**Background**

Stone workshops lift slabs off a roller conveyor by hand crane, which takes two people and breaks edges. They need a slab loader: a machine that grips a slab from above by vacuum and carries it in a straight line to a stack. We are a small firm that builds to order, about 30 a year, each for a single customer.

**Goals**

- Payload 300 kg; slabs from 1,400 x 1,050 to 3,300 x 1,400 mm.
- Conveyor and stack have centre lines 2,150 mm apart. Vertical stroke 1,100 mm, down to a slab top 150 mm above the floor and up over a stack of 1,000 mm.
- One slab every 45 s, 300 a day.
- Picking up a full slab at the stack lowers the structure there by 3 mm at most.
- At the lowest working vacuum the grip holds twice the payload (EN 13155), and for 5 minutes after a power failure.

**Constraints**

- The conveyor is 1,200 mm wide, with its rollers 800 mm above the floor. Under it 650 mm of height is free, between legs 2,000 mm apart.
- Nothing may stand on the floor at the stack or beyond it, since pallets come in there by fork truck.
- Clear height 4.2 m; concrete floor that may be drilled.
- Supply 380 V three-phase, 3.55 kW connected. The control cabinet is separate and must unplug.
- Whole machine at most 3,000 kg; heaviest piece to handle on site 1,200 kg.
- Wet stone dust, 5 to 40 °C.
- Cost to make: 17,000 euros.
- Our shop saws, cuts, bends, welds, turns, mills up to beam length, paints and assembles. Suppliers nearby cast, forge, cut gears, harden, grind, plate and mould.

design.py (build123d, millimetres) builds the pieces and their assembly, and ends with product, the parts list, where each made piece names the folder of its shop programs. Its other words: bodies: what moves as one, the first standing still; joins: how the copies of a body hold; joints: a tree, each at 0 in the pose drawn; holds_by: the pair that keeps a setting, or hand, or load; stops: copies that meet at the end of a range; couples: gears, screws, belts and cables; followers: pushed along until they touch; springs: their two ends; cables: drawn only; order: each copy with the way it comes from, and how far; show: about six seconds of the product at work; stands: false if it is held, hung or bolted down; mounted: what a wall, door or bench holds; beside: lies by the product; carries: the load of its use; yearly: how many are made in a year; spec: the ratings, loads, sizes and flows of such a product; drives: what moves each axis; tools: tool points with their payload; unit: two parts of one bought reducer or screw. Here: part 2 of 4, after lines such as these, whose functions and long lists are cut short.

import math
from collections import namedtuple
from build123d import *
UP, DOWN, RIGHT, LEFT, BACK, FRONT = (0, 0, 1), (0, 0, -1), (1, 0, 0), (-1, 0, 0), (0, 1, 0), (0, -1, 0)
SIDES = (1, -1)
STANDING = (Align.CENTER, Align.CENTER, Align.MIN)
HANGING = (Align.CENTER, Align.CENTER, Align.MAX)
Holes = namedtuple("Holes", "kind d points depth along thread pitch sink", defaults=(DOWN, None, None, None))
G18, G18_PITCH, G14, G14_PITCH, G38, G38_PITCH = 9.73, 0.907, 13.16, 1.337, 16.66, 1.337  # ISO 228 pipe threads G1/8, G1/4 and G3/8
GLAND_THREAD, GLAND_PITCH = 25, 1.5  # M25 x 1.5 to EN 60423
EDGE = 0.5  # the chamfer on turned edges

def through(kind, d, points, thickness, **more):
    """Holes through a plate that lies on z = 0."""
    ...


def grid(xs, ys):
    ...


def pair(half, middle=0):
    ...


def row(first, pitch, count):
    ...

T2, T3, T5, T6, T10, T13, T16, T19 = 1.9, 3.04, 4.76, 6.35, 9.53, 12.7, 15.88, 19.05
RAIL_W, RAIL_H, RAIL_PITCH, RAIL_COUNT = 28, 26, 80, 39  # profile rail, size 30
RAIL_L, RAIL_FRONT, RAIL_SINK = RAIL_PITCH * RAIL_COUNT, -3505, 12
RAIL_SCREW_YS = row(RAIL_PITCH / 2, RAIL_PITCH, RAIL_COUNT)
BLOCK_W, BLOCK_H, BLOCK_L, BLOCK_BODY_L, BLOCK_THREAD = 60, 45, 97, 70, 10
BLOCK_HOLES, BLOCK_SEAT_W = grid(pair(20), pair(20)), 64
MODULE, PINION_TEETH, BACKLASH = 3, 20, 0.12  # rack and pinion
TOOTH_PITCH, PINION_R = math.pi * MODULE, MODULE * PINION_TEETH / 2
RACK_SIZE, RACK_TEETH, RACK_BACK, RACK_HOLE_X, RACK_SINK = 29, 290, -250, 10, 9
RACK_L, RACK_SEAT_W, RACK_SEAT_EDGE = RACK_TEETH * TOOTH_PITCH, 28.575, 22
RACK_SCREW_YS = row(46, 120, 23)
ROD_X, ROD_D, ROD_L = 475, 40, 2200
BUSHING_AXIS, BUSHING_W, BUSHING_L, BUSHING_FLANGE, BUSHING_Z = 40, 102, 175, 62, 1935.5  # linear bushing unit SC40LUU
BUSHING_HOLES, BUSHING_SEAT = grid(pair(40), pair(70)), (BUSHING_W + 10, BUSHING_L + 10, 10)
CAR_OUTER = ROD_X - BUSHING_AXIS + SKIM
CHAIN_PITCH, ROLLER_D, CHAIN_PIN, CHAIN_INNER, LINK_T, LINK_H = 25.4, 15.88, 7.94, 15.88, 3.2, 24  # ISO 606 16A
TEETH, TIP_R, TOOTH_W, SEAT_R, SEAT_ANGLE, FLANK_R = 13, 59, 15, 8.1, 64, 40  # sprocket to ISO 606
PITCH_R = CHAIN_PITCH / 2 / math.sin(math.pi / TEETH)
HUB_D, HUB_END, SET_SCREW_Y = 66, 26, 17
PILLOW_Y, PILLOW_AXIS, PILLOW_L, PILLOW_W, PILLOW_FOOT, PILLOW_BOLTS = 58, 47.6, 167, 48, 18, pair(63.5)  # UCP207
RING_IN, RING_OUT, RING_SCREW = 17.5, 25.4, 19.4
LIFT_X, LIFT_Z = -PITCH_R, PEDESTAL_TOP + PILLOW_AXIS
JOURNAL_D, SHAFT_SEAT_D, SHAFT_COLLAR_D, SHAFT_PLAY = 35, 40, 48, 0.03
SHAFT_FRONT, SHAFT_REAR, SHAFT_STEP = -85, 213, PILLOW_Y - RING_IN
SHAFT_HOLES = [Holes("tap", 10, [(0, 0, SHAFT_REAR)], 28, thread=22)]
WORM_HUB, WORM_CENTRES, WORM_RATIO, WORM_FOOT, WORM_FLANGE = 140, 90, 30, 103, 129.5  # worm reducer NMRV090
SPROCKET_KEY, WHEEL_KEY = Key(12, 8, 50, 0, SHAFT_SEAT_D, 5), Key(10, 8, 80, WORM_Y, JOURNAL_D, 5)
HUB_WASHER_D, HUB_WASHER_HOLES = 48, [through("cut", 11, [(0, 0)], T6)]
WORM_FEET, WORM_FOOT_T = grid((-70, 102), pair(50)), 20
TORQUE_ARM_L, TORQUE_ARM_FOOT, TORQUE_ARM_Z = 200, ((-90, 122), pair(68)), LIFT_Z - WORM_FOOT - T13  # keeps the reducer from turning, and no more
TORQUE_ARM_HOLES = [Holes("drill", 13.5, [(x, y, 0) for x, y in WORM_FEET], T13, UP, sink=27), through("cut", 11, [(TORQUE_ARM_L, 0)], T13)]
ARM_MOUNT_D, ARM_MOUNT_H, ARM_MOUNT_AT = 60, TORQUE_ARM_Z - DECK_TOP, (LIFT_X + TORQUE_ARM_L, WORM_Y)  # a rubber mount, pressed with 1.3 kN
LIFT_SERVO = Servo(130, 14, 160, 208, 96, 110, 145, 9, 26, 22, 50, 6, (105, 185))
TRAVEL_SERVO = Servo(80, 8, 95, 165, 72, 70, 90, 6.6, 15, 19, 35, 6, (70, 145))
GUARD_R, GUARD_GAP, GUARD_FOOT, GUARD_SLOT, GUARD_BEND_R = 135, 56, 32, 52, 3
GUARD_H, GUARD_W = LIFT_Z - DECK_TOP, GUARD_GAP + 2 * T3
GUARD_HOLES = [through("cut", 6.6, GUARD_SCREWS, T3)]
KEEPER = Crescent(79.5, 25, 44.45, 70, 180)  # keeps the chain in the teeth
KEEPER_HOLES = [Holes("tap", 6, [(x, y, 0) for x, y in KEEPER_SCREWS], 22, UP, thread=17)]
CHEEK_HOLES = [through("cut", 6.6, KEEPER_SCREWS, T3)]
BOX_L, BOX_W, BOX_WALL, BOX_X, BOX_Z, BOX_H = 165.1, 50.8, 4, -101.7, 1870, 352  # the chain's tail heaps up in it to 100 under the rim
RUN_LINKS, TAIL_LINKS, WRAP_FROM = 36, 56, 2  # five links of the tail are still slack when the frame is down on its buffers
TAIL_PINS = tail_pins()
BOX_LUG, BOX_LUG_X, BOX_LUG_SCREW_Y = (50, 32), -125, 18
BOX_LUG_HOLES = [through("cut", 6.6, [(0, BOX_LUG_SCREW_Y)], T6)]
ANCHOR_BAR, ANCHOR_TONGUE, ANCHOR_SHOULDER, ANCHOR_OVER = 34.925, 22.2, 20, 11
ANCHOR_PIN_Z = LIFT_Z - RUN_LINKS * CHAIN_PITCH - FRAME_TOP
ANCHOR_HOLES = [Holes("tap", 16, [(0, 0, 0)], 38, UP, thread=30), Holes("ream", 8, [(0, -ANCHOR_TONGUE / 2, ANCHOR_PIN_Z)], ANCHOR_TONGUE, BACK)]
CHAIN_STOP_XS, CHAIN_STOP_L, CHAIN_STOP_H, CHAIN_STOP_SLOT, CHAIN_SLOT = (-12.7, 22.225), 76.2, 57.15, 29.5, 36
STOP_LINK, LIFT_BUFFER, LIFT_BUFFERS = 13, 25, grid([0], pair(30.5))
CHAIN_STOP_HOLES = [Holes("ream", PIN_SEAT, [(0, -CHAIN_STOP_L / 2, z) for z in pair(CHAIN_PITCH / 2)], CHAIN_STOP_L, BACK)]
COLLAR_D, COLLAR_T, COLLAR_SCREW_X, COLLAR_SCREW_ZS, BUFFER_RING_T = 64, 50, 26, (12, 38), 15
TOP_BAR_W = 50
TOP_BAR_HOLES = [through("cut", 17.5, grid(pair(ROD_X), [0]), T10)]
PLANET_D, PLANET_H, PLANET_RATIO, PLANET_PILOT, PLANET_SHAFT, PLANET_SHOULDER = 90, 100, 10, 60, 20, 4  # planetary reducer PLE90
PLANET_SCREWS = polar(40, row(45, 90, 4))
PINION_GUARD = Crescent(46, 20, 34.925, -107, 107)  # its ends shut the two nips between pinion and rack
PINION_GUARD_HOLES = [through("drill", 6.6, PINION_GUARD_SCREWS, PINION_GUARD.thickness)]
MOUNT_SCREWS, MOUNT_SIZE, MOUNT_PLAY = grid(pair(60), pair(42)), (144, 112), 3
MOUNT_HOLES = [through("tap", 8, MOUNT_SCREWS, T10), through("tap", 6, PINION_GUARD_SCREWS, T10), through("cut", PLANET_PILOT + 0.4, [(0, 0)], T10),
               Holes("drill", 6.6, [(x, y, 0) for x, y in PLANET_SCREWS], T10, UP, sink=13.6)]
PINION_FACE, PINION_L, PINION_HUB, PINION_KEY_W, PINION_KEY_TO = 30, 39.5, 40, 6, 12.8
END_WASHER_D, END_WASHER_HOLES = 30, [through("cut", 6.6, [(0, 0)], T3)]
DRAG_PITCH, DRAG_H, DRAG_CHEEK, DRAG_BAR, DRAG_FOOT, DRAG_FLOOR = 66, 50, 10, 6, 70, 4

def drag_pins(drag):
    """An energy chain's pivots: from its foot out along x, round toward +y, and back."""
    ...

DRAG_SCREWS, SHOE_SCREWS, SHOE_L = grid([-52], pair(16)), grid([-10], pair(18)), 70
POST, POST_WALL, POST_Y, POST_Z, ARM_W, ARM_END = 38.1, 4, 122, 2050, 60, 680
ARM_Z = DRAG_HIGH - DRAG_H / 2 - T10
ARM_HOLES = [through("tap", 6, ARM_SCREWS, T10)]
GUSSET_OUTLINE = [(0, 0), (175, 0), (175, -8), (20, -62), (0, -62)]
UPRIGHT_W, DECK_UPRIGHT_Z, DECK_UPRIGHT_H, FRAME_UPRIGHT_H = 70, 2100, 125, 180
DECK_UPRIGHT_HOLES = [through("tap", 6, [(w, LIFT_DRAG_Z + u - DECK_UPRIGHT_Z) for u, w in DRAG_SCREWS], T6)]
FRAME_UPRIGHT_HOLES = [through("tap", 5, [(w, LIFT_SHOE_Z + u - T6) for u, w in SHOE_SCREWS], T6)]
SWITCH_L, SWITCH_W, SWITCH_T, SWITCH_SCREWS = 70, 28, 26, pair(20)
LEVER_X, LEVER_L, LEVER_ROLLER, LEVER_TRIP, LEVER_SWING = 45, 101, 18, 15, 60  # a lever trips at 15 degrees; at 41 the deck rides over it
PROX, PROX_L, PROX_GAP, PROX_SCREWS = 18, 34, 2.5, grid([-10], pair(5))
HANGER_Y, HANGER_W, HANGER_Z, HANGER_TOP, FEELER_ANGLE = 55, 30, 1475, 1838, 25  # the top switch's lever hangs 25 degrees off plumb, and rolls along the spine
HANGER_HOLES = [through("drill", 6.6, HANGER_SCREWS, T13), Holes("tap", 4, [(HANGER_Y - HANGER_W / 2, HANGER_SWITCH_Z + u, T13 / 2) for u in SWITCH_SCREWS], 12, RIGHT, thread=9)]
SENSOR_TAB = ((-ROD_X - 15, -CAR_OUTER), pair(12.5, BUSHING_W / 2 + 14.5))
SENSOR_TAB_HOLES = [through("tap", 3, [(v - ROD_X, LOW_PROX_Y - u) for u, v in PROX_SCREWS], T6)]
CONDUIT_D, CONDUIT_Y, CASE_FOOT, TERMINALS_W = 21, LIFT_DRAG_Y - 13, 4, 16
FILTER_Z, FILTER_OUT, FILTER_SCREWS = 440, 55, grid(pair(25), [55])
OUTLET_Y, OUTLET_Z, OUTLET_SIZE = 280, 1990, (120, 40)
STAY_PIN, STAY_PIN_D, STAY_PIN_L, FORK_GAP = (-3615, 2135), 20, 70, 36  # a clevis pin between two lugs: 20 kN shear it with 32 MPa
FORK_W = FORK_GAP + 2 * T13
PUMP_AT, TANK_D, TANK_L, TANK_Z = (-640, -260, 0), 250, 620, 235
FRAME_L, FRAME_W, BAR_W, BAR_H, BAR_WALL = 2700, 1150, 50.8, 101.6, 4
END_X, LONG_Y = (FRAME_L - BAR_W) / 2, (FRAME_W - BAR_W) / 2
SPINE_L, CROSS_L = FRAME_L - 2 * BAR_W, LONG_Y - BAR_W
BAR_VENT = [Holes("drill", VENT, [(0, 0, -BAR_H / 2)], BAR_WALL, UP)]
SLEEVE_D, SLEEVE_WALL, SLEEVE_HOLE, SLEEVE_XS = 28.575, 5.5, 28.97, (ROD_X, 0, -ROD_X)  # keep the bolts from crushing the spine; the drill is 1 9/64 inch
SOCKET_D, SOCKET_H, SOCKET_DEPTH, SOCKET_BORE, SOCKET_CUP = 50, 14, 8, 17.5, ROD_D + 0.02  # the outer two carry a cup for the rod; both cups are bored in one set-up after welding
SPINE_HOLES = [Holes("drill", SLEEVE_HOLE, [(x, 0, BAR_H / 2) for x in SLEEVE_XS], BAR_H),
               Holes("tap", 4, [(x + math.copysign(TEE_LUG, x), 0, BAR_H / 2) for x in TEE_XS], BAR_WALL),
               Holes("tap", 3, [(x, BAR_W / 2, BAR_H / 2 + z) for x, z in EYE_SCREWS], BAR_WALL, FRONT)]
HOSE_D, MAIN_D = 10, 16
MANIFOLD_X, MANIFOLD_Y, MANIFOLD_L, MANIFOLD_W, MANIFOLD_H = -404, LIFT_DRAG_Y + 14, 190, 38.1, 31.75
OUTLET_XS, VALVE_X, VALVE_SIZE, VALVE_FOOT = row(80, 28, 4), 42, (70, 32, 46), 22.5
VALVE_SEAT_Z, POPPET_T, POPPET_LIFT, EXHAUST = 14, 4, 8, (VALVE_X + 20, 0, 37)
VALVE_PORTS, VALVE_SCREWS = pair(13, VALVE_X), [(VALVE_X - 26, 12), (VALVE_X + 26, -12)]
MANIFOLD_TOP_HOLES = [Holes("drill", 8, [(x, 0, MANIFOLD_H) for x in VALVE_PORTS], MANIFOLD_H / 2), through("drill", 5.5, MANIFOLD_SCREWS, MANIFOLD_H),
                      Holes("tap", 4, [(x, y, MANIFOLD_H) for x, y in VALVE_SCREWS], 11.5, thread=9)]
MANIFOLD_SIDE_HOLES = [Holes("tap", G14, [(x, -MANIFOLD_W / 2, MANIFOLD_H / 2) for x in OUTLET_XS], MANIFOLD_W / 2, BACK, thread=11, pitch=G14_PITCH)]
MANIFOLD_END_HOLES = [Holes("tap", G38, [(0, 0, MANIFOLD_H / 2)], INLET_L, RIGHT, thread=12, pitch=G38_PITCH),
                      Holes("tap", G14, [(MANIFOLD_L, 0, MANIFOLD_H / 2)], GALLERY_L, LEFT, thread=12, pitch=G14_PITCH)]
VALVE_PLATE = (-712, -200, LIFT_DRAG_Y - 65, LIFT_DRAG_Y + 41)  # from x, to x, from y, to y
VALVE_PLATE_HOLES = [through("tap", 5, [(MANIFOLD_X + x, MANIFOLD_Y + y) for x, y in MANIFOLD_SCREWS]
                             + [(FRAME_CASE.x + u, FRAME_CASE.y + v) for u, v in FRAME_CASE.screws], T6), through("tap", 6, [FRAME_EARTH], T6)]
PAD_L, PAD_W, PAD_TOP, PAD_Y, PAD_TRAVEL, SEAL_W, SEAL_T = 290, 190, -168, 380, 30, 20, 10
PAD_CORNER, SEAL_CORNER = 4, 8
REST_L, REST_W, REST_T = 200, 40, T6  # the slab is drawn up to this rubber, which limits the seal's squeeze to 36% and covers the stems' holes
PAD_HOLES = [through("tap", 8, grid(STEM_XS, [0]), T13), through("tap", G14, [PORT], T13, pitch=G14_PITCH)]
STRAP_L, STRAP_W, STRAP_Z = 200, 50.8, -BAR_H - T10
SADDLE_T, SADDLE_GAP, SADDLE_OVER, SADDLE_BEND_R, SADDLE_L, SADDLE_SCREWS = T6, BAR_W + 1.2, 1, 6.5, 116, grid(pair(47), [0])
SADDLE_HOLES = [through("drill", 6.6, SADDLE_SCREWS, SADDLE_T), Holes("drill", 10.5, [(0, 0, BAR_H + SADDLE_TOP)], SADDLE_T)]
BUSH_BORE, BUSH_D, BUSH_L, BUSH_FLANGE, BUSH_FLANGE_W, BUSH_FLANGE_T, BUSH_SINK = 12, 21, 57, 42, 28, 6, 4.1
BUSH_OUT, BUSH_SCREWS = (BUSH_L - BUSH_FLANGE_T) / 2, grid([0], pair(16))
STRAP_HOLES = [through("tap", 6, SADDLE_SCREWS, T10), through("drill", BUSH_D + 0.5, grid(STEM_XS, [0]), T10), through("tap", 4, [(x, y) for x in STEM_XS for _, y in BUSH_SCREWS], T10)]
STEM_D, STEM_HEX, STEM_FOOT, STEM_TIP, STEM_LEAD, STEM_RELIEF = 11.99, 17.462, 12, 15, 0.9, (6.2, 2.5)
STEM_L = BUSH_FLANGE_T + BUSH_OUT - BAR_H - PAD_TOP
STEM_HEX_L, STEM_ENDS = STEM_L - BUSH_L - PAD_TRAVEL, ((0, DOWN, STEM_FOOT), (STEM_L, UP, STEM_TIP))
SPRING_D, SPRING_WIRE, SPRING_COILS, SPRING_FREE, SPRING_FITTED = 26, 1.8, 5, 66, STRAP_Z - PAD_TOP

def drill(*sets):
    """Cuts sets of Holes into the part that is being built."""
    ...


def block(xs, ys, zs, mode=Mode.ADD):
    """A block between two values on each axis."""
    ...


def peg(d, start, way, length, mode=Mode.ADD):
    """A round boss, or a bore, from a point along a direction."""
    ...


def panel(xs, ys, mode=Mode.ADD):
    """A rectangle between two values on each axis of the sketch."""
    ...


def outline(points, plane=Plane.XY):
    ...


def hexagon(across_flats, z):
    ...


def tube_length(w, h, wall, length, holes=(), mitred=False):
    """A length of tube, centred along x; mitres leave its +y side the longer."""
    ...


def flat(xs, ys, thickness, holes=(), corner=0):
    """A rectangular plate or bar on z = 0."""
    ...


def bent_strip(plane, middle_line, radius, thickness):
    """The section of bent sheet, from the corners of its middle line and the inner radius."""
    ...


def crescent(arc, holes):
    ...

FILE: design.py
def make_box_floor():
    return flat(pair(BOX_L / 2), pair(BOX_W / 2), T5, [through("cut", 8, [(0, 0)], T5)], corner=2 * BOX_WALL)


def make_box_lug():
    return flat(pair(BOX_LUG[0] / 2), (0, BOX_LUG[1]), T6, BOX_LUG_HOLES, corner=3)


def make_arm_post():
    return tube_length(POST, POST, POST_WALL, ARM_Z - POST_Z)


def make_arm():
    return flat((CAR_OUTER, ARM_END), pair(ARM_W / 2, POST_Y), T10, ARM_HOLES, corner=5)


def make_arm_gusset():
    with BuildPart() as gusset:
        extrude(outline(GUSSET_OUTLINE), amount=T6, dir=UP)
    return gusset.part


def make_deck_upright():
    return flat(pair(UPRIGHT_W / 2), (0, DECK_UPRIGHT_H), T6, DECK_UPRIGHT_HOLES)


def make_sensor_tab():
    return flat(*SENSOR_TAB, T6, SENSOR_TAB_HOLES)


def make_switch_hanger():
    return flat(pair(HANGER_W / 2, HANGER_Y), (HANGER_Z, HANGER_TOP), T13, HANGER_HOLES, corner=3)


# ================================================================ travel drive
def make_drive_mount():
    return flat(pair(MOUNT_SIZE[0] / 2), pair(MOUNT_SIZE[1] / 2), T10, MOUNT_HOLES, corner=6)


def make_pinion():
    """Involute teeth, pressure angle 20 degrees, on a keyed hub."""
    base_r, tip_r, root_r = PINION_R * math.cos(math.radians(20)), PINION_R + MODULE, PINION_R - 1.25 * MODULE

    def half_angle(r):
        roll = math.acos(base_r / r)
        return (TOOTH_PITCH - BACKLASH) / 4 / PINION_R + math.tan(math.radians(20)) - math.radians(20) - math.tan(roll) + roll

    def spot(r, angle):
        return r * math.cos(angle), r * math.sin(angle)

    flank = [spot(r, half_angle(r)) for r in row(base_r, (tip_r - base_r) / 6, 7)]
    with BuildSketch() as tooth:
        with BuildLine():
            Polyline((0, 0), flank[0])
            Spline(*flank)
            CenterArc((0, 0), tip_r, 0, math.degrees(half_angle(tip_r)))
            mirror(about=Plane.XZ)
        make_face()
    with BuildPart() as pinion:
        with BuildSketch():
            Circle(root_r)
            with PolarLocations(0, PINION_TEETH):
                add(tooth.sketch)
        extrude(amount=PINION_FACE)
        Cylinder(PINION_HUB / 2, PINION_L, align=STANDING)
        Hole(PLANET_SHAFT / 2)
        chamfer(pinion.edges().filter_by(GeomType.CIRCLE).group_by(Axis.Z)[-1], EDGE)
        block((0, PINION_KEY_TO), pair(PINION_KEY_W / 2), (0, PINION_L), Mode.SUBTRACT)
    return pinion.part


def make_pinion_guard():
    return crescent(PINION_GUARD, PINION_GUARD_HOLES)


def make_end_washer():
    with BuildPart() as washer:
        Cylinder(END_WASHER_D / 2, T3, align=STANDING)
        drill(*END_WASHER_HOLES)
    return washer.part


# ================================================================ lift drive: these turn about their own z, which lies along the beam
def shaft_profile():
    """(radius, z) from the front end: journal, sprocket seat, collar, and the journal that runs on into the reducer."""
    journal, seat, collar = (JOURNAL_D - SHAFT_PLAY) / 2, (SHAFT_SEAT_D - SHAFT_PLAY) / 2, SHAFT_COLLAR_D / 2
    return [(journal - 1, SHAFT_FRONT), (journal, SHAFT_FRONT + 1), (journal, -SHAFT_STEP), (seat - 1, -SHAFT_STEP), (seat, 1 - SHAFT_STEP), (seat, HUB_END),
            (collar, HUB_END), (collar, SHAFT_STEP - 3), (seat, SHAFT_STEP), (journal, SHAFT_STEP), (journal, SHAFT_REAR - 1), (journal - 1, SHAFT_REAR)]


def key_outline(key, play=0):
    with BuildSketch(Plane.YZ.offset(key.shaft_d / 2 - key.sunk)) as sketch:
        with Locations((0, key.middle)):
            SlotOverall(key.length - play, key.w - play, rotation=90)
    return sketch.sketch


def key_top(key):
    """How far from the axis the hub's keyway reaches."""
    return key.shaft_d / 2 - key.sunk + key.h + 0.3


def make_lift_shaft():
    with BuildPart() as shaft:
        revolve(outline([(0, SHAFT_FRONT), *shaft_profile(), (0, SHAFT_REAR)], Plane.XZ), Axis.Z)
        for key in (SPROCKET_KEY, WHEEL_KEY):
            extrude(key_outline(key), amount=key.h, mode=Mode.SUBTRACT)
        drill(*SHAFT_HOLES)
    return shaft.part


def sprocket_profile():
    """(radius, z) of one side of the blank, from the bore over the hub to the teeth's eased tips; the other side is the same."""
    half, bore, hub = TOOTH_W / 2, SHAFT_SEAT_D / 2, HUB_D / 2
    return [(bore, HUB_END - 1), (bore + 1, HUB_END), (hub - 1, HUB_END), (hub, HUB_END - 1), (hub, half), (TIP_R - 8, half), (TIP_R, half - 2)]


def tooth_gap():
    """The roller's seat between two flanks, on the +x axis."""
    seat = math.radians(SEAT_ANGLE)
    with BuildSketch(Plane.XY.offset(-TOOTH_W / 2)) as gap:
        with BuildLine():
            flank = CenterArc((PITCH_R - (SEAT_R + FLANK_R) * math.cos(seat), (SEAT_R + FLANK_R) * math.sin(seat)), FLANK_R, -SEAT_ANGLE, 22)
            mirror(flank, Plane.XZ)
            CenterArc((PITCH_R, 0), SEAT_R, 180 - SEAT_ANGLE, 2 * SEAT_ANGLE)
            Line(flank @ 1, ((flank @ 1).X, -(flank @ 1).Y))
        make_face()
    return gap.sketch


SPROCKET_HOLES = [Holes("tap", 8, [(HUB_D / 2, 0, SET_SCREW_Y)], HUB_D / 2 - SHAFT_SEAT_D / 2, LEFT)]


def make_sprocket():
    gap, side = extrude(tooth_gap(), amount=TOOTH_W, dir=UP), sprocket_profile()
    with BuildPart() as sprocket:
        revolve(outline([*side, *((r, -z) for r, z in reversed(side))], Plane.XZ), Axis.Z)
        with PolarLocations(0, TEETH):
            add(gap, mode=Mode.SUBTRACT)
        block((0, key_top(SPROCKET_KEY)), pair(SPROCKET_KEY.w / 2), pair(HUB_END), Mode.SUBTRACT)
        drill(*SPROCKET_HOLES)
    return sprocket.part


def make_hub_washer():
    with BuildPart() as washer:
        Cylinder(HUB_WASHER_D / 2, T6, align=STANDING)
        drill(*HUB_WASHER_HOLES)
    return washer.part


def make_torque_arm():
    """Drawn about the point under the shaft; it is bolted under the reducer's feet."""
    with BuildPart() as arm:
        with BuildSketch() as sketch:
            panel(*TORQUE_ARM_FOOT)
            panel((0, TORQUE_ARM_L + ARM_MOUNT_D / 2), pair(ARM_MOUNT_D / 2))
            fillet(sketch.vertices(), 15)
        extrude(amount=T13)
        drill(*TORQUE_ARM_HOLES)
    return arm.part


def guard_cheek(holes=()):
    """Drawn about the sprocket's axis; the slot lets the guard down over the shaft, and leaves no room for a finger beside it."""
    inside = GUARD_R - T3
    with BuildPart() as cheek:
        with BuildSketch():
            Circle(inside)
            panel(pair(inside), (-GUARD_H, 0))
            Circle(GUARD_SLOT / 2, mode=Mode.SUBTRACT)
            panel(pair(GUARD_SLOT / 2), (-GUARD_H, 0), mode=Mode.SUBTRACT)
        extrude(amount=T3)
        drill(*holes)
    return cheek.part


def make_front_cheek():
    return guard_cheek()


def make_rear_cheek():
    return guard_cheek(CHEEK_HOLES)


def make_guard_band():
    """Rolled over the cheeks, with a foot bent out at each end; it stands on z = 0."""
    middle, bend = GUARD_R - T3 / 2, GUARD_BEND_R + T3 / 2
    with BuildPart() as band:
        with BuildSketch(Plane.XZ):
            with BuildLine():
                FilletPolyline((GUARD_R + GUARD_FOOT, T3 / 2), (middle, T3 / 2), (middle, GUARD_H), radius=bend)
                mirror(about=Plane.YZ)
                CenterArc((0, GUARD_H), middle, 0, 180)
            trace(line_width=T3)
        extrude(amount=GUARD_W / 2, both=True)
        drill(*GUARD_HOLES)
    return band.part


def make_chain_keeper():
    return crescent(KEEPER, KEEPER_HOLES)


def make_chain_anchor():
    """Its tongue fits between the plates of the chain's connecting link."""
    top = ANCHOR_PIN_Z + ANCHOR_OVER
    with BuildPart() as anchor:
        Box(ANCHOR_BAR, ANCHOR_BAR, top, align=STANDING)
        for side in SIDES:
            block(pair(ANCHOR_BAR / 2), (side * ANCHOR_TONGUE / 2, side * ANCHOR_BAR / 2), (ANCHOR_PIN_Z - ANCHOR_SHOULDER, top), Mode.SUBTRACT)
        drill(*ANCHOR_HOLES)
    return anchor.part


def make_chain_stop():
    """Straddles an outer link, on two pins that stand in for the link's own."""
    with BuildPart() as stop:
        block(CHAIN_STOP_XS, pair(CHAIN_STOP_L / 2), pair(CHAIN_STOP_H / 2))
        block(pair(CHAIN_STOP_XS[0]), pair(CHAIN_STOP_SLOT / 2), pair(CHAIN_STOP_H / 2), Mode.SUBTRACT)
        drill(*CHAIN_STOP_HOLES)
    return stop.part


def make_top_bar():
    with BuildPart() as bar:
        with BuildSketch():
            SlotCenterToCenter(2 * ROD_X, TOP_BAR_W)
        extrude(amount=T10)
        drill(*TOP_BAR_HOLES)
    return bar.part


# ================================================================ pad frame
def make_long_bar():
    return tube_length(BAR_W, BAR_H, BAR_WALL, 2 * END_X, BAR_VENT, mitred=True)


def make_end_bar():
    return tube_length(BAR_W, BAR_H, BAR_WALL, 2 * LONG_Y, BAR_VENT, mitred=True)


def make_spine():
    return tube_length(BAR_W, BAR_H, BAR_WALL, SPINE_L, SPINE_HOLES)


def make_cross_bar():
    return tube_length(BAR_W, BAR_H, BAR_WALL, CROSS_L, BAR_VENT)


def make_sleeve():
    with BuildPart() as sleeve:
        Cylinder(SLEEVE_D / 2, BAR_H, align=HANGING)
        Hole(SLEEVE_D / 2 - SLEEVE_WALL)
    return sleeve.part


def socket_profile():
    """(radius, z) of the outside, from the end under the spine up to the cup's rim."""
    stem, cup = (SLEEVE_HOLE - 0.17) / 2, SOCKET_D / 2
    return [(stem - EDGE, -BAR_H), (stem, EDGE - BAR_H), (stem, 0), (cup, 0), (cup, SOCKET_H - EDGE), (cup - EDGE, SOCKET_H)]


def make_rod_socket():
    with BuildPart() as socket:
        revolve(outline([(SOCKET_BORE / 2, -BAR_H), *socket_profile(), (SOCKET_BORE / 2, SOCKET_H)], Plane.XZ), Axis.Z)
        drill(Holes("ream", SOCKET_CUP, [(0, 0, SOCKET_H)], SOCKET_DEPTH))
    return socket.part


def make_valve_plate():
    return flat(VALVE_PLATE[:2], VALVE_PLATE[2:], T6, VALVE_PLATE_HOLES, corner=5)


def make_frame_upright():
    return flat(pair(UPRIGHT_W / 2), (0, FRAME_UPRIGHT_H), T6, FRAME_UPRIGHT_HOLES)


def make_manifold():
    """The inlet leads up to the valve, and the valve down to a gallery with four outlets and the vacuum switch."""
    with BuildPart() as manifold:
        block((0, MANIFOLD_L), pair(MANIFOLD_W / 2), (0, MANIFOLD_H))
        drill(*MANIFOLD_END_HOLES, *MANIFOLD_SIDE_HOLES, *MANIFOLD_TOP_HOLES)
    return manifold.part

# ================================================================ pads
def make_saddle():
    leg, foot, top = (SADDLE_GAP + SADDLE_T) / 2, SADDLE_T / 2, BAR_H + SADDLE_OVER + SADDLE_T / 2
    with BuildPart() as saddle:
        line = [(-SADDLE_L / 2, foot), (-leg, foot), (-leg, top), (leg, top), (leg, foot), (SADDLE_L / 2, foot)]
        extrude(bent_strip(Plane.XZ, line, SADDLE_BEND_R, SADDLE_T), amount=STRAP_W / 2, both=True)
        drill(*SADDLE_HOLES)
    return saddle.part


def make_strap():
    return flat(pair(STRAP_L / 2), pair(STRAP_W / 2), T10, STRAP_HOLES, corner=8)


def make_stem():
    """From hexagon bar: M8 into the pad, a shoulder that ends the spring's travel, a hardened and ground journal, and M8 for the nut."""
    with BuildPart() as stem:
        extrude(hexagon(STEM_HEX, 0), amount=STEM_HEX_L)
        peg(STEM_D, (0, 0, STEM_HEX_L), UP, STEM_L - STEM_HEX_L)
        for z, way, length in STEM_ENDS:
            peg(STEM_RELIEF[0], (0, 0, z), way, STEM_RELIEF[1])
            peg(8, (0, 0, z + way[2] * STEM_RELIEF[1]), way, length - STEM_RELIEF[1])
        ends = stem.edges().filter_by(GeomType.CIRCLE).sort_by(Axis.Z)
        chamfer([ends[0], ends[-1]], STEM_LEAD)
    return stem.part


def make_pad_spring():
    with BuildPart() as spring:
        Cylinder(SPRING_D / 2, SPRING_FITTED, align=STANDING)
        Hole(SPRING_D / 2 - SPRING_WIRE)
    return spring.part


def make_pad_plate():
    return flat(pair(PAD_L / 2), pair(PAD_W / 2), T13, PAD_HOLES, corner=PAD_CORNER)


def make_pad_seal():
    with BuildPart() as seal:
        with BuildSketch():
            RectangleRounded(PAD_L, PAD_W, PAD_CORNER)
            RectangleRounded(PAD_L - 2 * SEAL_W, PAD_W - 2 * SEAL_W, SEAL_CORNER, mode=Mode.SUBTRACT)
        extrude(amount=SEAL_T)
    return seal.part


def make_pad_rest():
    return flat(pair(REST_L / 2), pair(REST_W / 2), REST_T, corner=SEAL_CORNER)


# ================================================================ standard fasteners: a screw bears on z = 0 and points to -z
CAP_HEADS = {3: (5.5, 2.5), 4: (7, 3), 5: (8.5, 4), 6: (10, 5), 8: (13, 6), 10: (16, 8), 16: (24, 14)}  # diameter, key
HEX_HEADS = {8: (13, 5.3), 14: (21, 8.8), 16: (24, 10), 20: (30, 12.5)}  # across flats, height
LOW_HEADS = {6: (10.5, 3.3, 4)}  # diameter, height, key
SUNK_HEADS = {5: (11.2, 3.1, 3), 6: (13.44, 3.72, 4), 12: (26.88, 7.44, 8)}
WASHERS = {8: (8.4, 16, 1.6), 12: (13, 24, 2.5), 14: (15, 28, 2.5), 16: (17, 30, 3), 20: (21, 37, 3)}  # bore, outside, thickness
LARGE_WASHERS, HEAVY_WASHERS = {6: (6.4, 18, 1.6), 8: (8.4, 24, 2)}, {8: (8.4, 21, 4)}
NUTS = {5: (8, 4.7), 6: (10, 5.2), 8: (13, 6.8), 12: (18, 10.8), 20: (30, 10)}  # across flats, height; M20 is the thin kind


def make_cap_screw(d, length):
    with BuildPart() as screw:
        Cylinder(CAP_HEADS[d][0] / 2, d, align=STANDING)
        Cylinder(d / 2, length, align=HANGING)
        extrude(hexagon(CAP_HEADS[d][1], d), amount=-0.55 * d, mode=Mode.SUBTRACT)
    return screw.part


def make_hex_bolt(d, length):
    with BuildPart() as bolt:
        extrude(hexagon(HEX_HEADS[d][0], 0), amount=HEX_HEADS[d][1])
        Cylinder(d / 2, length, align=HANGING)
    return bolt.part


def make_button_screw(d, length):
    head, high, key = LOW_HEADS[d]
    with BuildPart() as screw:
        revolve(outline([(0, -length), (d / 2, -length), (d / 2, 0), (head / 2, 0), (head / 2, high / 5), (0.4 * head, 0.7 * high), (0.62 * key, high), (0, high)], Plane.XZ), Axis.Z)
        extrude(hexagon(key, high), amount=-0.6 * high, mode=Mode.SUBTRACT)
    return screw.part


def make_sunk_screw(d, length):
    head, high, key = SUNK_HEADS[d]
    with BuildPart() as screw:
        revolve(outline([(0, -length), (d / 2, -length), (d / 2, -high), (head / 2, 0), (0, 0)], Plane.XZ), Axis.Z)
        extrude(hexagon(key, 0), amount=-0.7 * high, mode=Mode.SUBTRACT)
    return screw.part


def make_set_screw(d, length):
    with BuildPart() as screw:
        Cylinder(d / 2, length, align=HANGING)
        extrude(hexagon(d / 2, 0), amount=-0.4 * d, mode=Mode.SUBTRACT)
    return screw.part


def make_washer(d, sizes=WASHERS):
    bore, outside, thickness = sizes[d]
    with BuildPart() as washer:
        Cylinder(outside / 2, thickness, align=STANDING)
        Hole(bore / 2)
    return washer.part


def make_nut(d, collar=0):
    with BuildPart() as nut:
        extrude(hexagon(NUTS[d][0], 0), amount=NUTS[d][1])
        if collar:
            peg(NUTS[d][0] - 1, (0, 0, NUTS[d][1]), UP, collar)
        Hole(d / 2)
    return nut.part


def make_dowel(d, length):
    with BuildPart() as dowel:
        Cylinder(d / 2, length, align=STANDING)
        chamfer(dowel.edges().filter_by(GeomType.CIRCLE), d / 10)
    return dowel.part


def make_diamond_pin(d, length):
    """One half is round and pressed in; the other is relieved along x to two narrow lands, and tapered."""
    with BuildPart() as pin:
        Cylinder((d - 0.02) / 2, length, align=STANDING)
        chamfer(pin.edges().sort_by(Axis.Z)[-1], d / 8)
        Cylinder(d / 2, length / 2, align=STANDING)
        for side in SIDES:
            relief = [(side * x, y) for x, y in ((1, d / 2), (d / 3, 0), (1, -d / 2), (d, -d / 2), (d, d / 2))]
            extrude(outline(relief, Plane.XY.offset(length / 2)), amount=length / 2, dir=UP, mode=Mode.SUBTRACT)
    return pin.part


CLIP_Z, CLIP_T, CLIP_GROOVE = -FORK_W - WASHERS[20][2] - 0.2, 1.2, 19  # circlip DIN 471 for a shaft of 20


def make_clevis_pin():
    with BuildPart() as pin:
        Cylinder((STAY_PIN_D - 0.1) / 2, STAY_PIN_L, align=HANGING)
        Cylinder(15, 5, align=STANDING)
        chamfer([pin.edges().filter_by(GeomType.CIRCLE).sort_by(Axis.Z)[k] for k in (0, -1)], 1)
        peg(STAY_PIN_D, (0, 0, CLIP_Z + 0.05), DOWN, CLIP_T + 0.1, Mode.SUBTRACT)
        peg(CLIP_GROOVE, (0, 0, CLIP_Z + 0.05), DOWN, CLIP_T + 0.1)
    return pin.part


def make_circlip():
    with BuildPart() as clip:
        with BuildSketch():
            with Locations((0, -0.6)):
                Circle(CLIP_GROOVE / 2 + 2)
            panel(pair(5), (8, CLIP_GROOVE / 2 + 4))
            Circle(CLIP_GROOVE / 2, mode=Mode.SUBTRACT)
            panel(pair(1), (0, CLIP_GROOVE), mode=Mode.SUBTRACT)
            with Locations(*grid(pair(3), [11.4])):
                Circle(1, mode=Mode.SUBTRACT)
        extrude(amount=-CLIP_T)
    return clip.part


def make_floor_anchor():
    """Stud, washer and nut above the floor; the length that is set in the concrete is left out."""
    with BuildPart() as anchor:
        peg(24, (0, 0, 0), UP, T19 + 36)
        chamfer(anchor.edges().sort_by(Axis.Z)[-1], 2)
        peg(44, (0, 0, T19), UP, 4)
        extrude(hexagon(36, T19 + 4), amount=21.5)
    return anchor.part


def make_key(key):
    with BuildPart() as bar:
        extrude(key_outline(key, 0.02), amount=key.h)
    return bar.part


# ================================================================ bought guides and drives
def rail_section(play):
    """The rail's waisted section, which the block's balls run round."""
    half = [(RAIL_W / 2 + play, 0), (RAIL_W / 2 + play, 7), (10 + play, 11), (10 + play, 14), (RAIL_W / 2 + play, 18), (RAIL_W / 2 + play, 23), (11 + play, RAIL_H + play)]
    return outline([*half, *((-x, z) for x, z in reversed(half))], Plane.XZ)


def make_rail():
    with BuildPart() as rail:
        extrude(rail_section(0), amount=RAIL_L, dir=BACK)
        with Locations(*[(0, y, RAIL_H) for y in RAIL_SCREW_YS]):
            CounterBoreHole(4.5, 7, RAIL_SINK)
    return rail.part


def make_rail_block():
    with BuildPart() as carrier:
        block(pair(BLOCK_W / 2), pair(BLOCK_BODY_L / 2), (6, BLOCK_H))
        block(pair(BLOCK_W / 2 - 1), pair(BLOCK_L / 2), (6, BLOCK_H - 3))  # ball returns and wipers
        extrude(rail_section(0.04), amount=BLOCK_L, both=True, mode=Mode.SUBTRACT)
        drill(Holes("tap", 8, [(x, y, BLOCK_H) for x, y in BLOCK_HOLES], BLOCK_THREAD + 3, thread=BLOCK_THREAD))
    return carrier.part


def make_rack():
    lean, line = math.tan(math.radians(20)), RACK_SIZE - MODULE
    gap = [(line - 1.25 * MODULE, TOOTH_PITCH / 4 - 1.25 * MODULE * lean), (RACK_SIZE, TOOTH_PITCH / 4 + MODULE * lean)]
    tooth = [*gap, *((x, TOOTH_PITCH - y) for x, y in reversed(gap))]
    teeth = [(x, y + start) for start in row(0, TOOTH_PITCH, RACK_TEETH) for x, y in tooth]
    with BuildPart() as rack:
        extrude(Face(Wire.make_polygon([(0, 0), (gap[0][0], 0), *teeth, (gap[0][0], RACK_L), (0, RACK_L)])), amount=RACK_SIZE, dir=UP)
        with Locations(*[(RACK_HOLE_X, y, RACK_SIZE) for y in RACK_SCREW_YS]):
            CounterBoreHole(4.5, 7, RACK_SINK)
    return rack.part


def make_buffer(d, height, stud):
    """A rubber cylinder with a stud as long as it is thick."""
    with BuildPart() as buffer:
        Cylinder(d / 2, height, align=STANDING)
        fillet(buffer.edges().sort_by(Axis.Z)[-1], d / 10)
        Cylinder(stud / 2, stud, align=HANGING)
    return buffer.part


def make_arm_mount():
    with BuildPart() as mount:
        add(make_buffer(ARM_MOUNT_D, ARM_MOUNT_H, 10))
        peg(10, (0, 0, ARM_MOUNT_H), DOWN, 15, Mode.SUBTRACT)
    return mount.part


def make_buffer_ring():
    """Its bore is stretched over the rod."""
    with BuildPart() as ring:
        Cylinder(COLLAR_D / 2 - 2, BUFFER_RING_T, align=HANGING)
        Hole((ROD_D - 1) / 2)
    return ring.part


def make_guide_rod():
    with BuildPart() as rod:
        Cylinder((ROD_D - 0.02) / 2, ROD_L, align=STANDING)
        chamfer(rod.edges().filter_by(GeomType.CIRCLE), 1)
        drill(Holes("tap", 16, [(0, 0, 0)], 36, UP), Holes("tap", 16, [(0, 0, ROD_L)], 36))
    return rod.part


def make_bushing():
    """About the rod's axis; the face that is screwed down lies toward -x."""
    face = BUSHING_FLANGE - BUSHING_AXIS
    half = [(-BUSHING_AXIS, BUSHING_W / 2), (face, BUSHING_W / 2), (face, 31), (26, 27), (38, 18), (38, 3), (36, 2)]
    with BuildPart() as housing:
        extrude(outline([*half, *((x, -y) for x, y in reversed(half))]), amount=BUSHING_L / 2, both=True)
        Hole(ROD_D / 2 + 0.02)
        drill(Holes("drill", 8.6, [(face, y, z) for y, z in BUSHING_HOLES], BUSHING_FLANGE, LEFT))
    return housing.part


def make_rod_collar():
    with BuildPart() as collar:
        Cylinder(COLLAR_D / 2, COLLAR_T, align=STANDING)
        Hole(ROD_D / 2)
        block((0, COLLAR_D), pair(1), (0, COLLAR_T), Mode.SUBTRACT)
        for z in COLLAR_SCREW_ZS:
            peg(11, (COLLAR_SCREW_X, -8, z), FRONT, COLLAR_D, Mode.SUBTRACT)
            peg(6.6, (COLLAR_SCREW_X, 0, z), FRONT, COLLAR_D, Mode.SUBTRACT)
            peg(6, (COLLAR_SCREW_X, 0, z), BACK, COLLAR_D, Mode.SUBTRACT)
    return collar.part


def make_stem_bush():
    """The underside of its flange lies on z = 0."""
    with BuildPart() as bush:
        with BuildSketch():
            Circle(BUSH_FLANGE / 2)
            Rectangle(BUSH_FLANGE_W, BUSH_FLANGE, mode=Mode.INTERSECT)
        extrude(amount=BUSH_FLANGE_T)
        peg(BUSH_D, (0, 0, -BUSH_OUT), UP, BUSH_L)
        Hole(BUSH_BORE / 2 + 0.02)
        with Locations(*[(x, y, BUSH_FLANGE_T) for x, y in BUSH_SCREWS]):
            CounterBoreHole(2.25, 3.75, BUSH_SINK)
    return bush.part


def make_pillow_block():
    """About the shaft's axis, which lies along y."""
    with BuildPart() as housing:
        block(pair(PILLOW_L / 2), pair(PILLOW_W / 2), (-PILLOW_AXIS, PILLOW_FOOT - PILLOW_AXIS))
        fillet(housing.edges().filter_by(Axis.Z), 12)
        peg(91, (0, -15, 0), BACK, 30)
        block(pair(42), pair(13), (-PILLOW_AXIS, 0))
        peg(8, (0, 0, 44), UP, 11)  # grease nipple
        peg(47.06, (0, -20, 0), BACK, 40, Mode.SUBTRACT)
        peg(56.06, (0, -9.03, 0), BACK, 18.06, Mode.SUBTRACT)
        drill(Holes("cut", 17, [(x, 0, PILLOW_FOOT - PILLOW_AXIS) for x in PILLOW_BOLTS], PILLOW_FOOT))
    return housing.part


def make_pillow_ring():
    with BuildPart() as ring:
        peg(47, (0, 0, -RING_IN), UP, RING_IN + RING_OUT)
        Cylinder(28, 18)
        Hole(JOURNAL_D / 2)
        peg(8, (0, 0, RING_SCREW), RIGHT, 30, Mode.SUBTRACT)
    return ring.part


def servo_holes(servo):
    return grid(pair(servo.circle / 2 / math.sqrt(2)), pair(servo.circle / 2 / math.sqrt(2)))


def power_plug(servo):
    """Where the power lead leaves the motor, downward."""
    return Vector(servo.size / 2 + 18, 0, servo.plugs[0] - 28)


def encoder_plug(servo):
    """Where the encoder lead leaves the motor, toward +y."""
    return Vector(servo.cap / 2 + 18, 22, servo.plugs[1])


def make_servo(servo):
    """Flange on z = 0; the body is cut back at its corners for the screws, and the cap holds encoder and brake."""
    half = servo.size / 2
    with BuildPart() as motor:
        with BuildSketch() as flange:
            Rectangle(servo.size, servo.size)
            chamfer(flange.vertices(), servo.size / 16)
        extrude(amount=servo.flange)
        with BuildSketch() as body:
            Rectangle(servo.size, servo.size)
            with Locations(*grid(pair(half), pair(half))):
                RectangleRounded(2 * servo.notch, 2 * servo.notch, servo.notch / 2, mode=Mode.SUBTRACT)
            with PolarLocations(half, 4), Locations(*grid([0], pair(servo.size / 7))):
                Circle(servo.size / 40, mode=Mode.SUBTRACT)
        extrude(amount=servo.body)
        Cylinder(servo.cap / 2, servo.length, align=STANDING)
        fillet(motor.edges().sort_by(Axis.Z)[-1], 8)
        Cylinder(servo.pilot / 2, 4, align=HANGING)
        block((0, half + 0.6), pair(servo.size / 9), (servo.flange + 6, servo.plugs[0] - 16))  # rating plate
        for face, z, d in ((half, servo.plugs[0], 26), (servo.cap / 2, servo.plugs[1], 20)):
            peg(d, (face - 4, 0, z), RIGHT, 24 + d / 2)
        peg(22, power_plug(servo), UP, 28)
        peg(16, encoder_plug(servo), FRONT, 22)
        peg(servo.shaft + 0.06, (0, 0, -4), UP, servo.body, Mode.SUBTRACT)
        peg(half + 1, (0, 0, 19.9), UP, servo.body - 39.8, Mode.SUBTRACT)
        drill(through("cut", servo.hole, servo_holes(servo), servo.flange))
    return motor.part


def make_servo_shaft(servo):
    with BuildPart() as rotor:
        peg(servo.shaft, (0, 0, -servo.shaft_l), UP, servo.shaft_l + servo.body - 6)
        peg(servo.size / 2, (0, 0, 20), UP, servo.body - 40)
        block((0, servo.shaft / 2 + 2.5), pair(servo.key / 2), (-servo.shaft_l, -8))
    return rotor.part


def motor_socket(servo):
    """The keyed bore of a reducer's input, below the motor's flange at z = 0."""
    peg(servo.shaft, (0, 0, 0), DOWN, servo.shaft_l + 2, Mode.SUBTRACT)
    block((0, servo.shaft / 2 + 2.8), pair(servo.key / 2), (-servo.shaft_l - 2, 0), Mode.SUBTRACT)


def make_worm_housing():
    """About the output axis, which lies along y; the worm stands beside it under the motor's flange."""
    with BuildPart() as case:
        block((-92, 128), pair(48), (-92, 92))
        fillet(case.edges().filter_by(Axis.Y), 20)
        for z in pair(WORM_FOOT - 12):
            block((-88, 120), pair(63), pair(12, z))
        for z in row(-54, 18, 7):
            block((70, 135), pair(55), pair(2.5, z))  # cooling ribs
        peg(130, (0, -66, 0), BACK, 132)
        peg(96, (WORM_CENTRES, 0, 90), UP, WORM_FLANGE - 90)
        with BuildSketch(Plane.XY.offset(WORM_FLANGE)) as flange, Locations((WORM_CENTRES, 0)):
            Rectangle(LIFT_SERVO.size, LIFT_SERVO.size)
            chamfer(flange.vertices(), LIFT_SERVO.size / 16)
        extrude(amount=-14)
        peg(150, (0, -30, 0), BACK, 60, Mode.SUBTRACT)
        peg(70, (0, -50.05, 0), BACK, 100.1, Mode.SUBTRACT)
        peg(50.06, (0, -WORM_HUB / 2, 0), BACK, WORM_HUB, Mode.SUBTRACT)
        peg(50, (WORM_CENTRES, 0, -50.05), UP, 100.1, Mode.SUBTRACT)
        peg(35.06, (WORM_CENTRES, 0, -80), UP, 80 + WORM_FLANGE, Mode.SUBTRACT)
        peg(LIFT_SERVO.pilot + 0.05, (WORM_CENTRES, 0, WORM_FLANGE), DOWN, 5, Mode.SUBTRACT)
        for x, y in WORM_FEET:
            block(pair(30, x + math.copysign(8, x)), pair(22, y), (WORM_FOOT_T - WORM_FOOT, -59), Mode.SUBTRACT)  # pockets for the nuts
        drill(Holes("drill", 13, [(x, y, -WORM_FOOT) for x, y in WORM_FEET], WORM_FOOT_T, UP),
              Holes("tap", 8, [(WORM_CENTRES + x, y, WORM_FLANGE) for x, y in servo_holes(LIFT_SERVO)], 14))
    return case.part


def make_worm():
    with BuildPart() as worm:
        peg(35, (0, 0, -6), DOWN, WORM_FLANGE + 72)
        peg(44, (0, 0, 50 - WORM_FLANGE), DOWN, 100)
        motor_socket(LIFT_SERVO)
    return worm.part


def make_worm_wheel():
    with BuildPart() as wheel:
        Cylinder(25, WORM_HUB)
        Cylinder(32, 100)
        Cylinder(WORM_CENTRES - 22.5, 32)
        Hole(JOURNAL_D / 2)
        block((0, key_top(WHEEL_KEY)), pair(WHEEL_KEY.w / 2), pair(WORM_HUB / 2), Mode.SUBTRACT)
    return wheel.part


def make_planet_housing():
    """Output flange on z = 0, motor flange on top."""
    with BuildPart() as case:
        Cylinder(PLANET_D / 2, PLANET_H, align=STANDING)
        with BuildSketch(Plane.XY.offset(PLANET_H)):
            RectangleRounded(PLANET_D, PLANET_D, 10)
        extrude(amount=-32)
        Cylinder(PLANET_PILOT / 2, 3, align=HANGING)
        peg(30.06, (0, 0, -3), UP, PLANET_H + 3, Mode.SUBTRACT)
        peg(62, (0, 0, 24.95), UP, 36.1, Mode.SUBTRACT)
        peg(TRAVEL_SERVO.pilot + 0.05, (0, 0, PLANET_H), DOWN, 5, Mode.SUBTRACT)
        drill(Holes("tap", 6, [(x, y, 0) for x, y in PLANET_SCREWS], 14, UP), Holes("tap", 6, [(x, y, PLANET_H) for x, y in servo_holes(TRAVEL_SERVO)], 15))
    return case.part


def make_planet_sun():
    with BuildPart() as sun:
        peg(30, (0, 0, -6), DOWN, 42)
        peg(44, (0, 0, 61 - PLANET_H), DOWN, 9)
        motor_socket(TRAVEL_SERVO)
    return sun.part


def make_planet_output():
    tip = 1 - PLANET_SHOULDER - PINION_L
    with BuildPart() as output:
        peg(60, (0, 0, 25), UP, 26.5)
        peg(30, (0, 0, -PLANET_SHOULDER), UP, 30)
        peg(PLANET_SHAFT - 0.02, (0, 0, 0), DOWN, -tip)
        block((0, PINION_KEY_TO - 0.3), pair(PINION_KEY_W / 2 - 0.01), (tip + 2, -PLANET_SHOULDER - 3))
        peg(6, (0, 0, tip), UP, 16, Mode.SUBTRACT)
    return output.part


def link_plates(pins, first, height, z, thickness):
    """Adds every other link's pair of plates, from z outward on both sides."""
    for level in (z, -z - thickness):
        extrude([stadium(a, b, height, level).face() for a, b in list(zip(pins, pins[1:]))[first::2]], amount=thickness, dir=UP)


def stadium(a, b, height, z):
    with BuildSketch(Plane.XY.offset(z)) as sketch:
        SlotCenterPoint((Vector(a) + Vector(b)) / 2, b, height)
    return sketch.sketch


def roller_chain(pins, first_outer, rollers, bushes):
    """Roller chain in the x-y plane. Pins that carry no roller here show only their ends; bushes are left open for a pin of another length."""
    inner, outer = CHAIN_INNER / 2, CHAIN_INNER / 2 + LINK_T + 0.2
    with BuildPart() as chain:
        link_plates(pins, 1 - first_outer, LINK_H, inner, LINK_T)
        link_plates(pins, first_outer, LINK_H - 3, outer, LINK_T)
        with Locations(*[p for p in pins if p not in bushes]), Locations(*[(0, 0, z) for z in pair(inner + 4.3)]):
            Cylinder(CHAIN_PIN / 2, 8.6)
        with Locations(*rollers):
            Cylinder(ROLLER_D / 2, CHAIN_INNER)
        with Locations(*bushes):
            Cylinder(CHAIN_PIN / 2 + 1.5, 2 * outer)
            Hole(CHAIN_PIN / 2 + 0.03)
        if pins[-1] not in bushes:
            peg(CHAIN_PIN, (*pins[-1], -outer), UP, 2 * outer)
    return chain.part


def make_lift_chain():
    """The run that carries the frame, from the sprocket's teeth down to the connecting link; it moves with the frame."""
    pins = [(0, y) for y in row(0, -CHAIN_PITCH, RUN_LINKS + 1)]
    return roller_chain(pins, 1, pins[:-1], pins[STOP_LINK:STOP_LINK + 2])


def make_chain_tail():
    """The rest of the same chain, over the sprocket and in the box; it stays with the carriage."""
    return roller_chain(TAIL_PINS, 0, [p for p in TAIL_PINS if math.dist(p, (LIFT_X, LIFT_Z)) > TIP_R + ROLLER_D / 2 + 1], TAIL_PINS[-1:])


def make_energy_chain(drag):
    pins, inside = drag_pins(drag), drag.width / 2 - DRAG_CHEEK
    links = [Plane((a + b) / 2, x_dir=b - a).location for a, b in zip(pins, pins[1:])]
    with BuildPart() as chain:
        link_plates(pins, 0, DRAG_H, inside, DRAG_CHEEK - 4)
        link_plates(pins, 1, DRAG_H - 0.6, inside + 3, DRAG_CHEEK - 5)
        with Locations(*pins), Locations(*[(0, 0, z) for z in pair(drag.width / 2 - 3)]):
            Cylinder(8, 6)  # pivots
        with Locations(*links), Locations(*grid([0], pair((DRAG_H - DRAG_BAR) / 2 - 0.5))):
            Box(30, DRAG_BAR, 2 * inside + 8)  # cross bars
        block((-DRAG_FOOT, 10), (DRAG_H / 2 - DRAG_FLOOR, DRAG_H / 2), pair(inside + 5))
        for side in SIDES:
            block((-DRAG_FOOT / 2, 0), (-DRAG_H / 4, DRAG_H / 2), (side * (inside + 1), side * (inside + 5)))
        drill(Holes("cut", 6.6, [(u, DRAG_H / 2, w) for u, w in DRAG_SCREWS], DRAG_FLOOR, FRONT))
    return chain.part


def make_chain_shoe(drag):
    """The bracket at an energy chain's other end; its floor lies on z = 0."""
    half = drag.width / 2 + 0.2
    with BuildPart() as shoe:
        block(pair(SHOE_L / 2), pair(half + 3), (0, DRAG_H - 6))
        block(pair(SHOE_L), pair(half), (DRAG_FLOOR, DRAG_H), Mode.SUBTRACT)
        drill(through("drill", 5.5, SHOE_SCREWS, DRAG_FLOOR, sink=11.3))
    return shoe.part


# ================================================================ bought electrics
def make_limit_switch():
    """Its back lies on z = 0; its head carries a roller lever."""
    with BuildPart() as switch:
        block(pair(SWITCH_L / 2), pair(SWITCH_W / 2), (0, SWITCH_T))
        block((0, LEVER_X + 10), pair(11), (1, SWITCH_T - 1))
        peg(14, (LEVER_X, 0, 1), UP, SWITCH_T - 0.5)
        peg(14, (-SWITCH_L / 2, 0, SWITCH_T / 2), LEFT, 12)
        peg(6.06, (LEVER_X, 0, SWITCH_T + 1), DOWN, 17.1, Mode.SUBTRACT)
        drill(through("cut", 4.5, grid(SWITCH_SCREWS, [0]), SWITCH_T))
    return switch.part


def make_switch_lever():
    with BuildPart() as lever:
        extrude(stadium((0, 0), (LEVER_L, 0), 10, SWITCH_T + 0.6), amount=5, dir=UP)
        peg(LEVER_ROLLER, (LEVER_L, 0, SWITCH_T - 1.5), UP, 6)
        peg(6, (0, 0, SWITCH_T + 1), DOWN, 17)
    return lever.part


def make_sensor():
    """A block sensor that looks along +x; its slots set the gap."""
    with BuildPart() as sensor:
        Box(PROX_L, PROX, PROX, align=STANDING)
        chamfer(sensor.edges().group_by(Axis.X)[-1], 1)
        with BuildSketch(), Locations(*PROX_SCREWS):
            SlotCenterToCenter(2, 3.3)
        extrude(amount=PROX, mode=Mode.SUBTRACT)
    return sensor.part


def clip_rail(length, mode):
    """The rail on a box's floor, onto which its terminals are clipped."""
    block(pair(4), pair(length / 2), (3, 5), mode)
    block(pair(6), pair(length / 2), (5, 6.5), mode)


def make_terminal_box(case):
    length, width, height = case.size
    xs, ys = zip(*case.screws)
    with BuildPart() as box:
        with BuildSketch():
            RectangleRounded(length, width, 5)
        extrude(amount=height)
        with BuildSketch(Plane.XY.offset(height - 10)):
            RectangleRounded(length + 2, width + 2, 6)  # lid
        extrude(amount=10)
        block((min(xs) - 7, max(xs) + 7), (min(ys) - 6, max(ys) + 12), (0, CASE_FOOT))
        block(pair(length / 2 - 3), pair(width / 2 - 3), (3, height - 3), Mode.SUBTRACT)
        clip_rail(width - 6, Mode.ADD)
        drill(through("cut", 5.5, case.screws, CASE_FOOT))
        for entry in case.entries:
            peg(entry.d + 0.4, terminal(case, entry) - Vector(case.x, case.y), entry.way, length, Mode.SUBTRACT)
    return box.part


def terminal(case, entry):
    """Where a cable ends on the terminal strip: x and y from the lift line, z from the box's floor."""
    if entry.way == BACK:
        return Vector(entry.across, case.y + case.size[1] / 2 - 3, entry.z)
    return Vector(case.x + entry.way[0] * TERMINALS_W / 2, entry.across, entry.z)


def make_terminal_strip(case):
    _, width, height = case.size
    with BuildPart() as strip:
        block(pair(TERMINALS_W / 2), pair(width / 2 - 3), (3, height - 9))
        clip_rail(width, Mode.SUBTRACT)
        with Locations(*[(0, y, height - 9) for y in row(11 - width / 2, 6, int(width / 6) - 2)]):
            Hole(1.8, 4)
    return strip.part


def make_earth_washer(d):
    with BuildPart() as washer:
        Cylinder(d - 0.5, 1, align=STANDING)
        Hole(d / 2 + 0.2)
        with PolarLocations(d - 0.5, 9):
            Box(2.4, 1, 2, mode=Mode.SUBTRACT)
    return washer.part


def make_earth_lug(d):
    with BuildPart() as lug:
        Cylinder(d, 1, align=STANDING)
        block(pair(d / 2 - 0.5), (0, d + 8), (0, 1))
        peg(d, (0, d + 4, d / 2), BACK, 10)
        Hole(d / 2 + 0.2)
    return lug.part


SOCKET_BACK = 16


def make_socket(insert):
    bore = insert.barrel - 4
    with BuildPart() as socket:
        extrude(hexagon(30, 0), amount=5)
        peg(GLAND_THREAD, (0, 0, 0), DOWN, 8)
        peg(22, (0, 0, 0), DOWN, SOCKET_BACK)
        peg(insert.barrel, (0, 0, 0), UP, 24)
        peg(bore, (0, 0, 10), UP, 14, Mode.SUBTRACT)
        with Locations((0, 0, 10)):
            with PolarLocations(bore / 2, 1, insert.key):
                Box(3, 2.4, 12, align=STANDING)  # key
            with PolarLocations(bore / 2 - 3, insert.poles):
                Cylinder(0.6, 8, align=STANDING)
    return socket.part


def make_gland():
    with BuildPart() as gland:
        extrude(hexagon(30, 0), amount=16)
        peg(GLAND_THREAD, (0, 0, -12), UP, 40)
        fillet(gland.edges().sort_by(Axis.Z)[-1], 3)
        Hole(MAIN_D / 2 + 0.3)
    return gland.part


def make_round_grommet(d, wall, bore):
    with BuildPart() as grommet:
        peg(d + 5, (0, 0, 0), UP, 2)
        peg(d, (0, 0, 0), DOWN, wall + 1)
        Hole(bore / 2)
    return grommet.part


def make_grommet():
    length, width = OUTLET_SIZE
    with BuildPart() as grommet:
        with BuildSketch():
            SlotOverall(length + 12, width + 12)
        extrude(amount=4)
        with BuildSketch():
            SlotOverall(length, width)
        extrude(amount=-T13 - 2)
        with BuildSketch():
            SlotOverall(length - 10, width - 10)
        extrude(amount=20, both=True, mode=Mode.SUBTRACT)
    return grommet.part


# ================================================================ bought vacuum parts
PUMP_PORT, PUMP_TERMINAL, FILTER_PORT = (140, -170, TANK_Z + 40), (85, 110, 470), 64


def make_pump_tank():
    with BuildPart() as tank:
        peg(TANK_D, (0, -TANK_L / 2, TANK_Z), BACK, TANK_L)
        fillet(tank.edges().filter_by(GeomType.CIRCLE), 85)
        block(pair(80), (-170, 190), (TANK_Z + 80, TANK_Z + 145))  # saddle for the pump
        for y in pair(190):
            block(pair(95), pair(15, y), (60, TANK_Z - 60))
        for x in pair(75):
            peg(36, (x, 190, 0), UP, 62)
        peg(16, (-150, -190, 75), RIGHT, 300)
        peg(26, PUMP_PORT, LEFT, 50)
        with BuildPart(mode=Mode.SUBTRACT) as room:
            peg(TANK_D - 6, (0, 3 - TANK_L / 2, TANK_Z), BACK, TANK_L - 6)
            fillet(room.edges().filter_by(GeomType.CIRCLE), 82)
        peg(12, PUMP_PORT, LEFT, 50, Mode.SUBTRACT)
    return tank.part


def make_pump_wheel():
    with BuildPart() as wheel:
        Cylinder(75, 36)
        fillet(wheel.edges().filter_by(GeomType.CIRCLE), 12)
        for z in pair(18):
            with Locations((0, 0, z)):
                Cylinder(48, 16, mode=Mode.SUBTRACT)
        Hole(8)
    return wheel.part


def make_pump():
    foot = TANK_Z + 145
    with BuildPart() as pump:
        peg(140, (0, -150, foot + 80), BACK, 320)
        fillet(pump.edges().filter_by(GeomType.CIRCLE), 15)
        block(pair(65), (-110, 130), (foot, foot + 40))
        for y in pair(105, 10):
            peg(76, (0, y, foot + 80), UP, 125)
            with Locations(*[(0, y, z) for z in row(foot + 160, 11, 4)]):
                Cylinder(46, 4)  # finned heads
        block((0, PUMP_TERMINAL[0]), pair(35, PUMP_TERMINAL[1]), pair(28, PUMP_TERMINAL[2]))
    return pump.part


def make_filter():
    """Its bracket lies on the wall at y = 0."""
    with BuildPart() as unit:
        block(pair(40), pair(35, -FILTER_OUT), pair(24))
        fillet(unit.edges().filter_by(Axis.Z), 10)
        block(pair(36), (-3, 0), (-24, 68))
        block(pair(25), (-25, 0), pair(20))
        peg(66, (0, -FILTER_OUT, 0), DOWN, 140)
        fillet(unit.edges().sort_by(Axis.Z)[0], 20)
        peg(26, (-FILTER_PORT, -FILTER_OUT, 0), RIGHT, 2 * FILTER_PORT)
        peg(12, (-FILTER_PORT, -FILTER_OUT, 0), RIGHT, 2 * FILTER_PORT, Mode.SUBTRACT)
        peg(56, (0, -FILTER_OUT, 10), DOWN, 125, Mode.SUBTRACT)
        drill(Holes("cut", 6.6, [(x, 0, z) for x, z in FILTER_SCREWS], 3, FRONT))
    return unit.part


def make_vacuum_valve():
    """The poppet's chamber leads to the pads; its lower seat opens to the tank, its upper seat to the air."""
    length, width, height = VALVE_SIZE
    supply, pads = min(VALVE_PORTS), max(VALVE_PORTS)
    with BuildPart() as valve:
        block(pair(length / 2, VALVE_X), pair(width / 2), (0, VALVE_FOOT))
        block(pair(EXHAUST[0] - VALVE_X, VALVE_X), pair(width / 2), (0, height))
        peg(30, (VALVE_X, 0, height), UP, 26)  # coil
        peg(26, (VALVE_X, 0, VALVE_SEAT_Z), UP, POPPET_T + POPPET_LIFT, Mode.SUBTRACT)
        peg(12, (VALVE_X, 0, 4), UP, EXHAUST[2], Mode.SUBTRACT)
        peg(3.06, (VALVE_X, 0, EXHAUST[2]), UP, 30, Mode.SUBTRACT)
        block((supply, VALVE_X), pair(3.5), (4, 11), Mode.SUBTRACT)
        drill(Holes("drill", 8, [(supply, 0, 0)], 11, UP), Holes("drill", 8, [(pads, 0, 0)], VALVE_SEAT_Z + 8, UP),
              Holes("drill", 8, [EXHAUST], EXHAUST[0] - VALVE_X, LEFT), Holes("drill", G18, [EXHAUST], 8, LEFT), through("drill", 4.5, VALVE_SCREWS, VALVE_FOOT))
    return valve.part


def make_valve_poppet():
    """It stands on the lower seat, at z = 0."""
    with BuildPart() as poppet:
        Cylinder(7, POPPET_T, align=STANDING)
        Cylinder(1.5, EXHAUST[2] + 7, align=STANDING)
    return poppet.part


def make_silencer():
    with BuildPart() as silencer:
        extrude(hexagon(12, 0), amount=4)
        Cone(5.5, 4.5, 16, align=STANDING)
        peg(G18, (0, 0, 0), DOWN, 6)
        Hole(3)
    return silencer.part


def make_vacuum_switch():
    with BuildPart() as switch:
        extrude(hexagon(17, 0), amount=10)
        block(pair(14), pair(14), (10, 45))
        block(pair(10), pair(7), (44, 45), Mode.SUBTRACT)  # display
        peg(G14, (0, 0, 0), DOWN, 9)
        peg(5, (0, 0, -9), UP, 16, Mode.SUBTRACT)
    return switch.part


def make_fitting(thread, hose, height):
    """A straight push-in fitting."""
    with BuildPart() as fitting:
        extrude(hexagon(hose + 7, 0), amount=height / 2)
        peg(hose + 6, (0, 0, 0), UP, height - 4)
        peg(hose + 4, (0, 0, 0), UP, height)
        peg(thread, (0, 0, 0), DOWN, 9)
        Hole(hose * 0.35)
        peg(hose + 0.4, (0, 0, height), DOWN, 12, Mode.SUBTRACT)
    return fitting.part
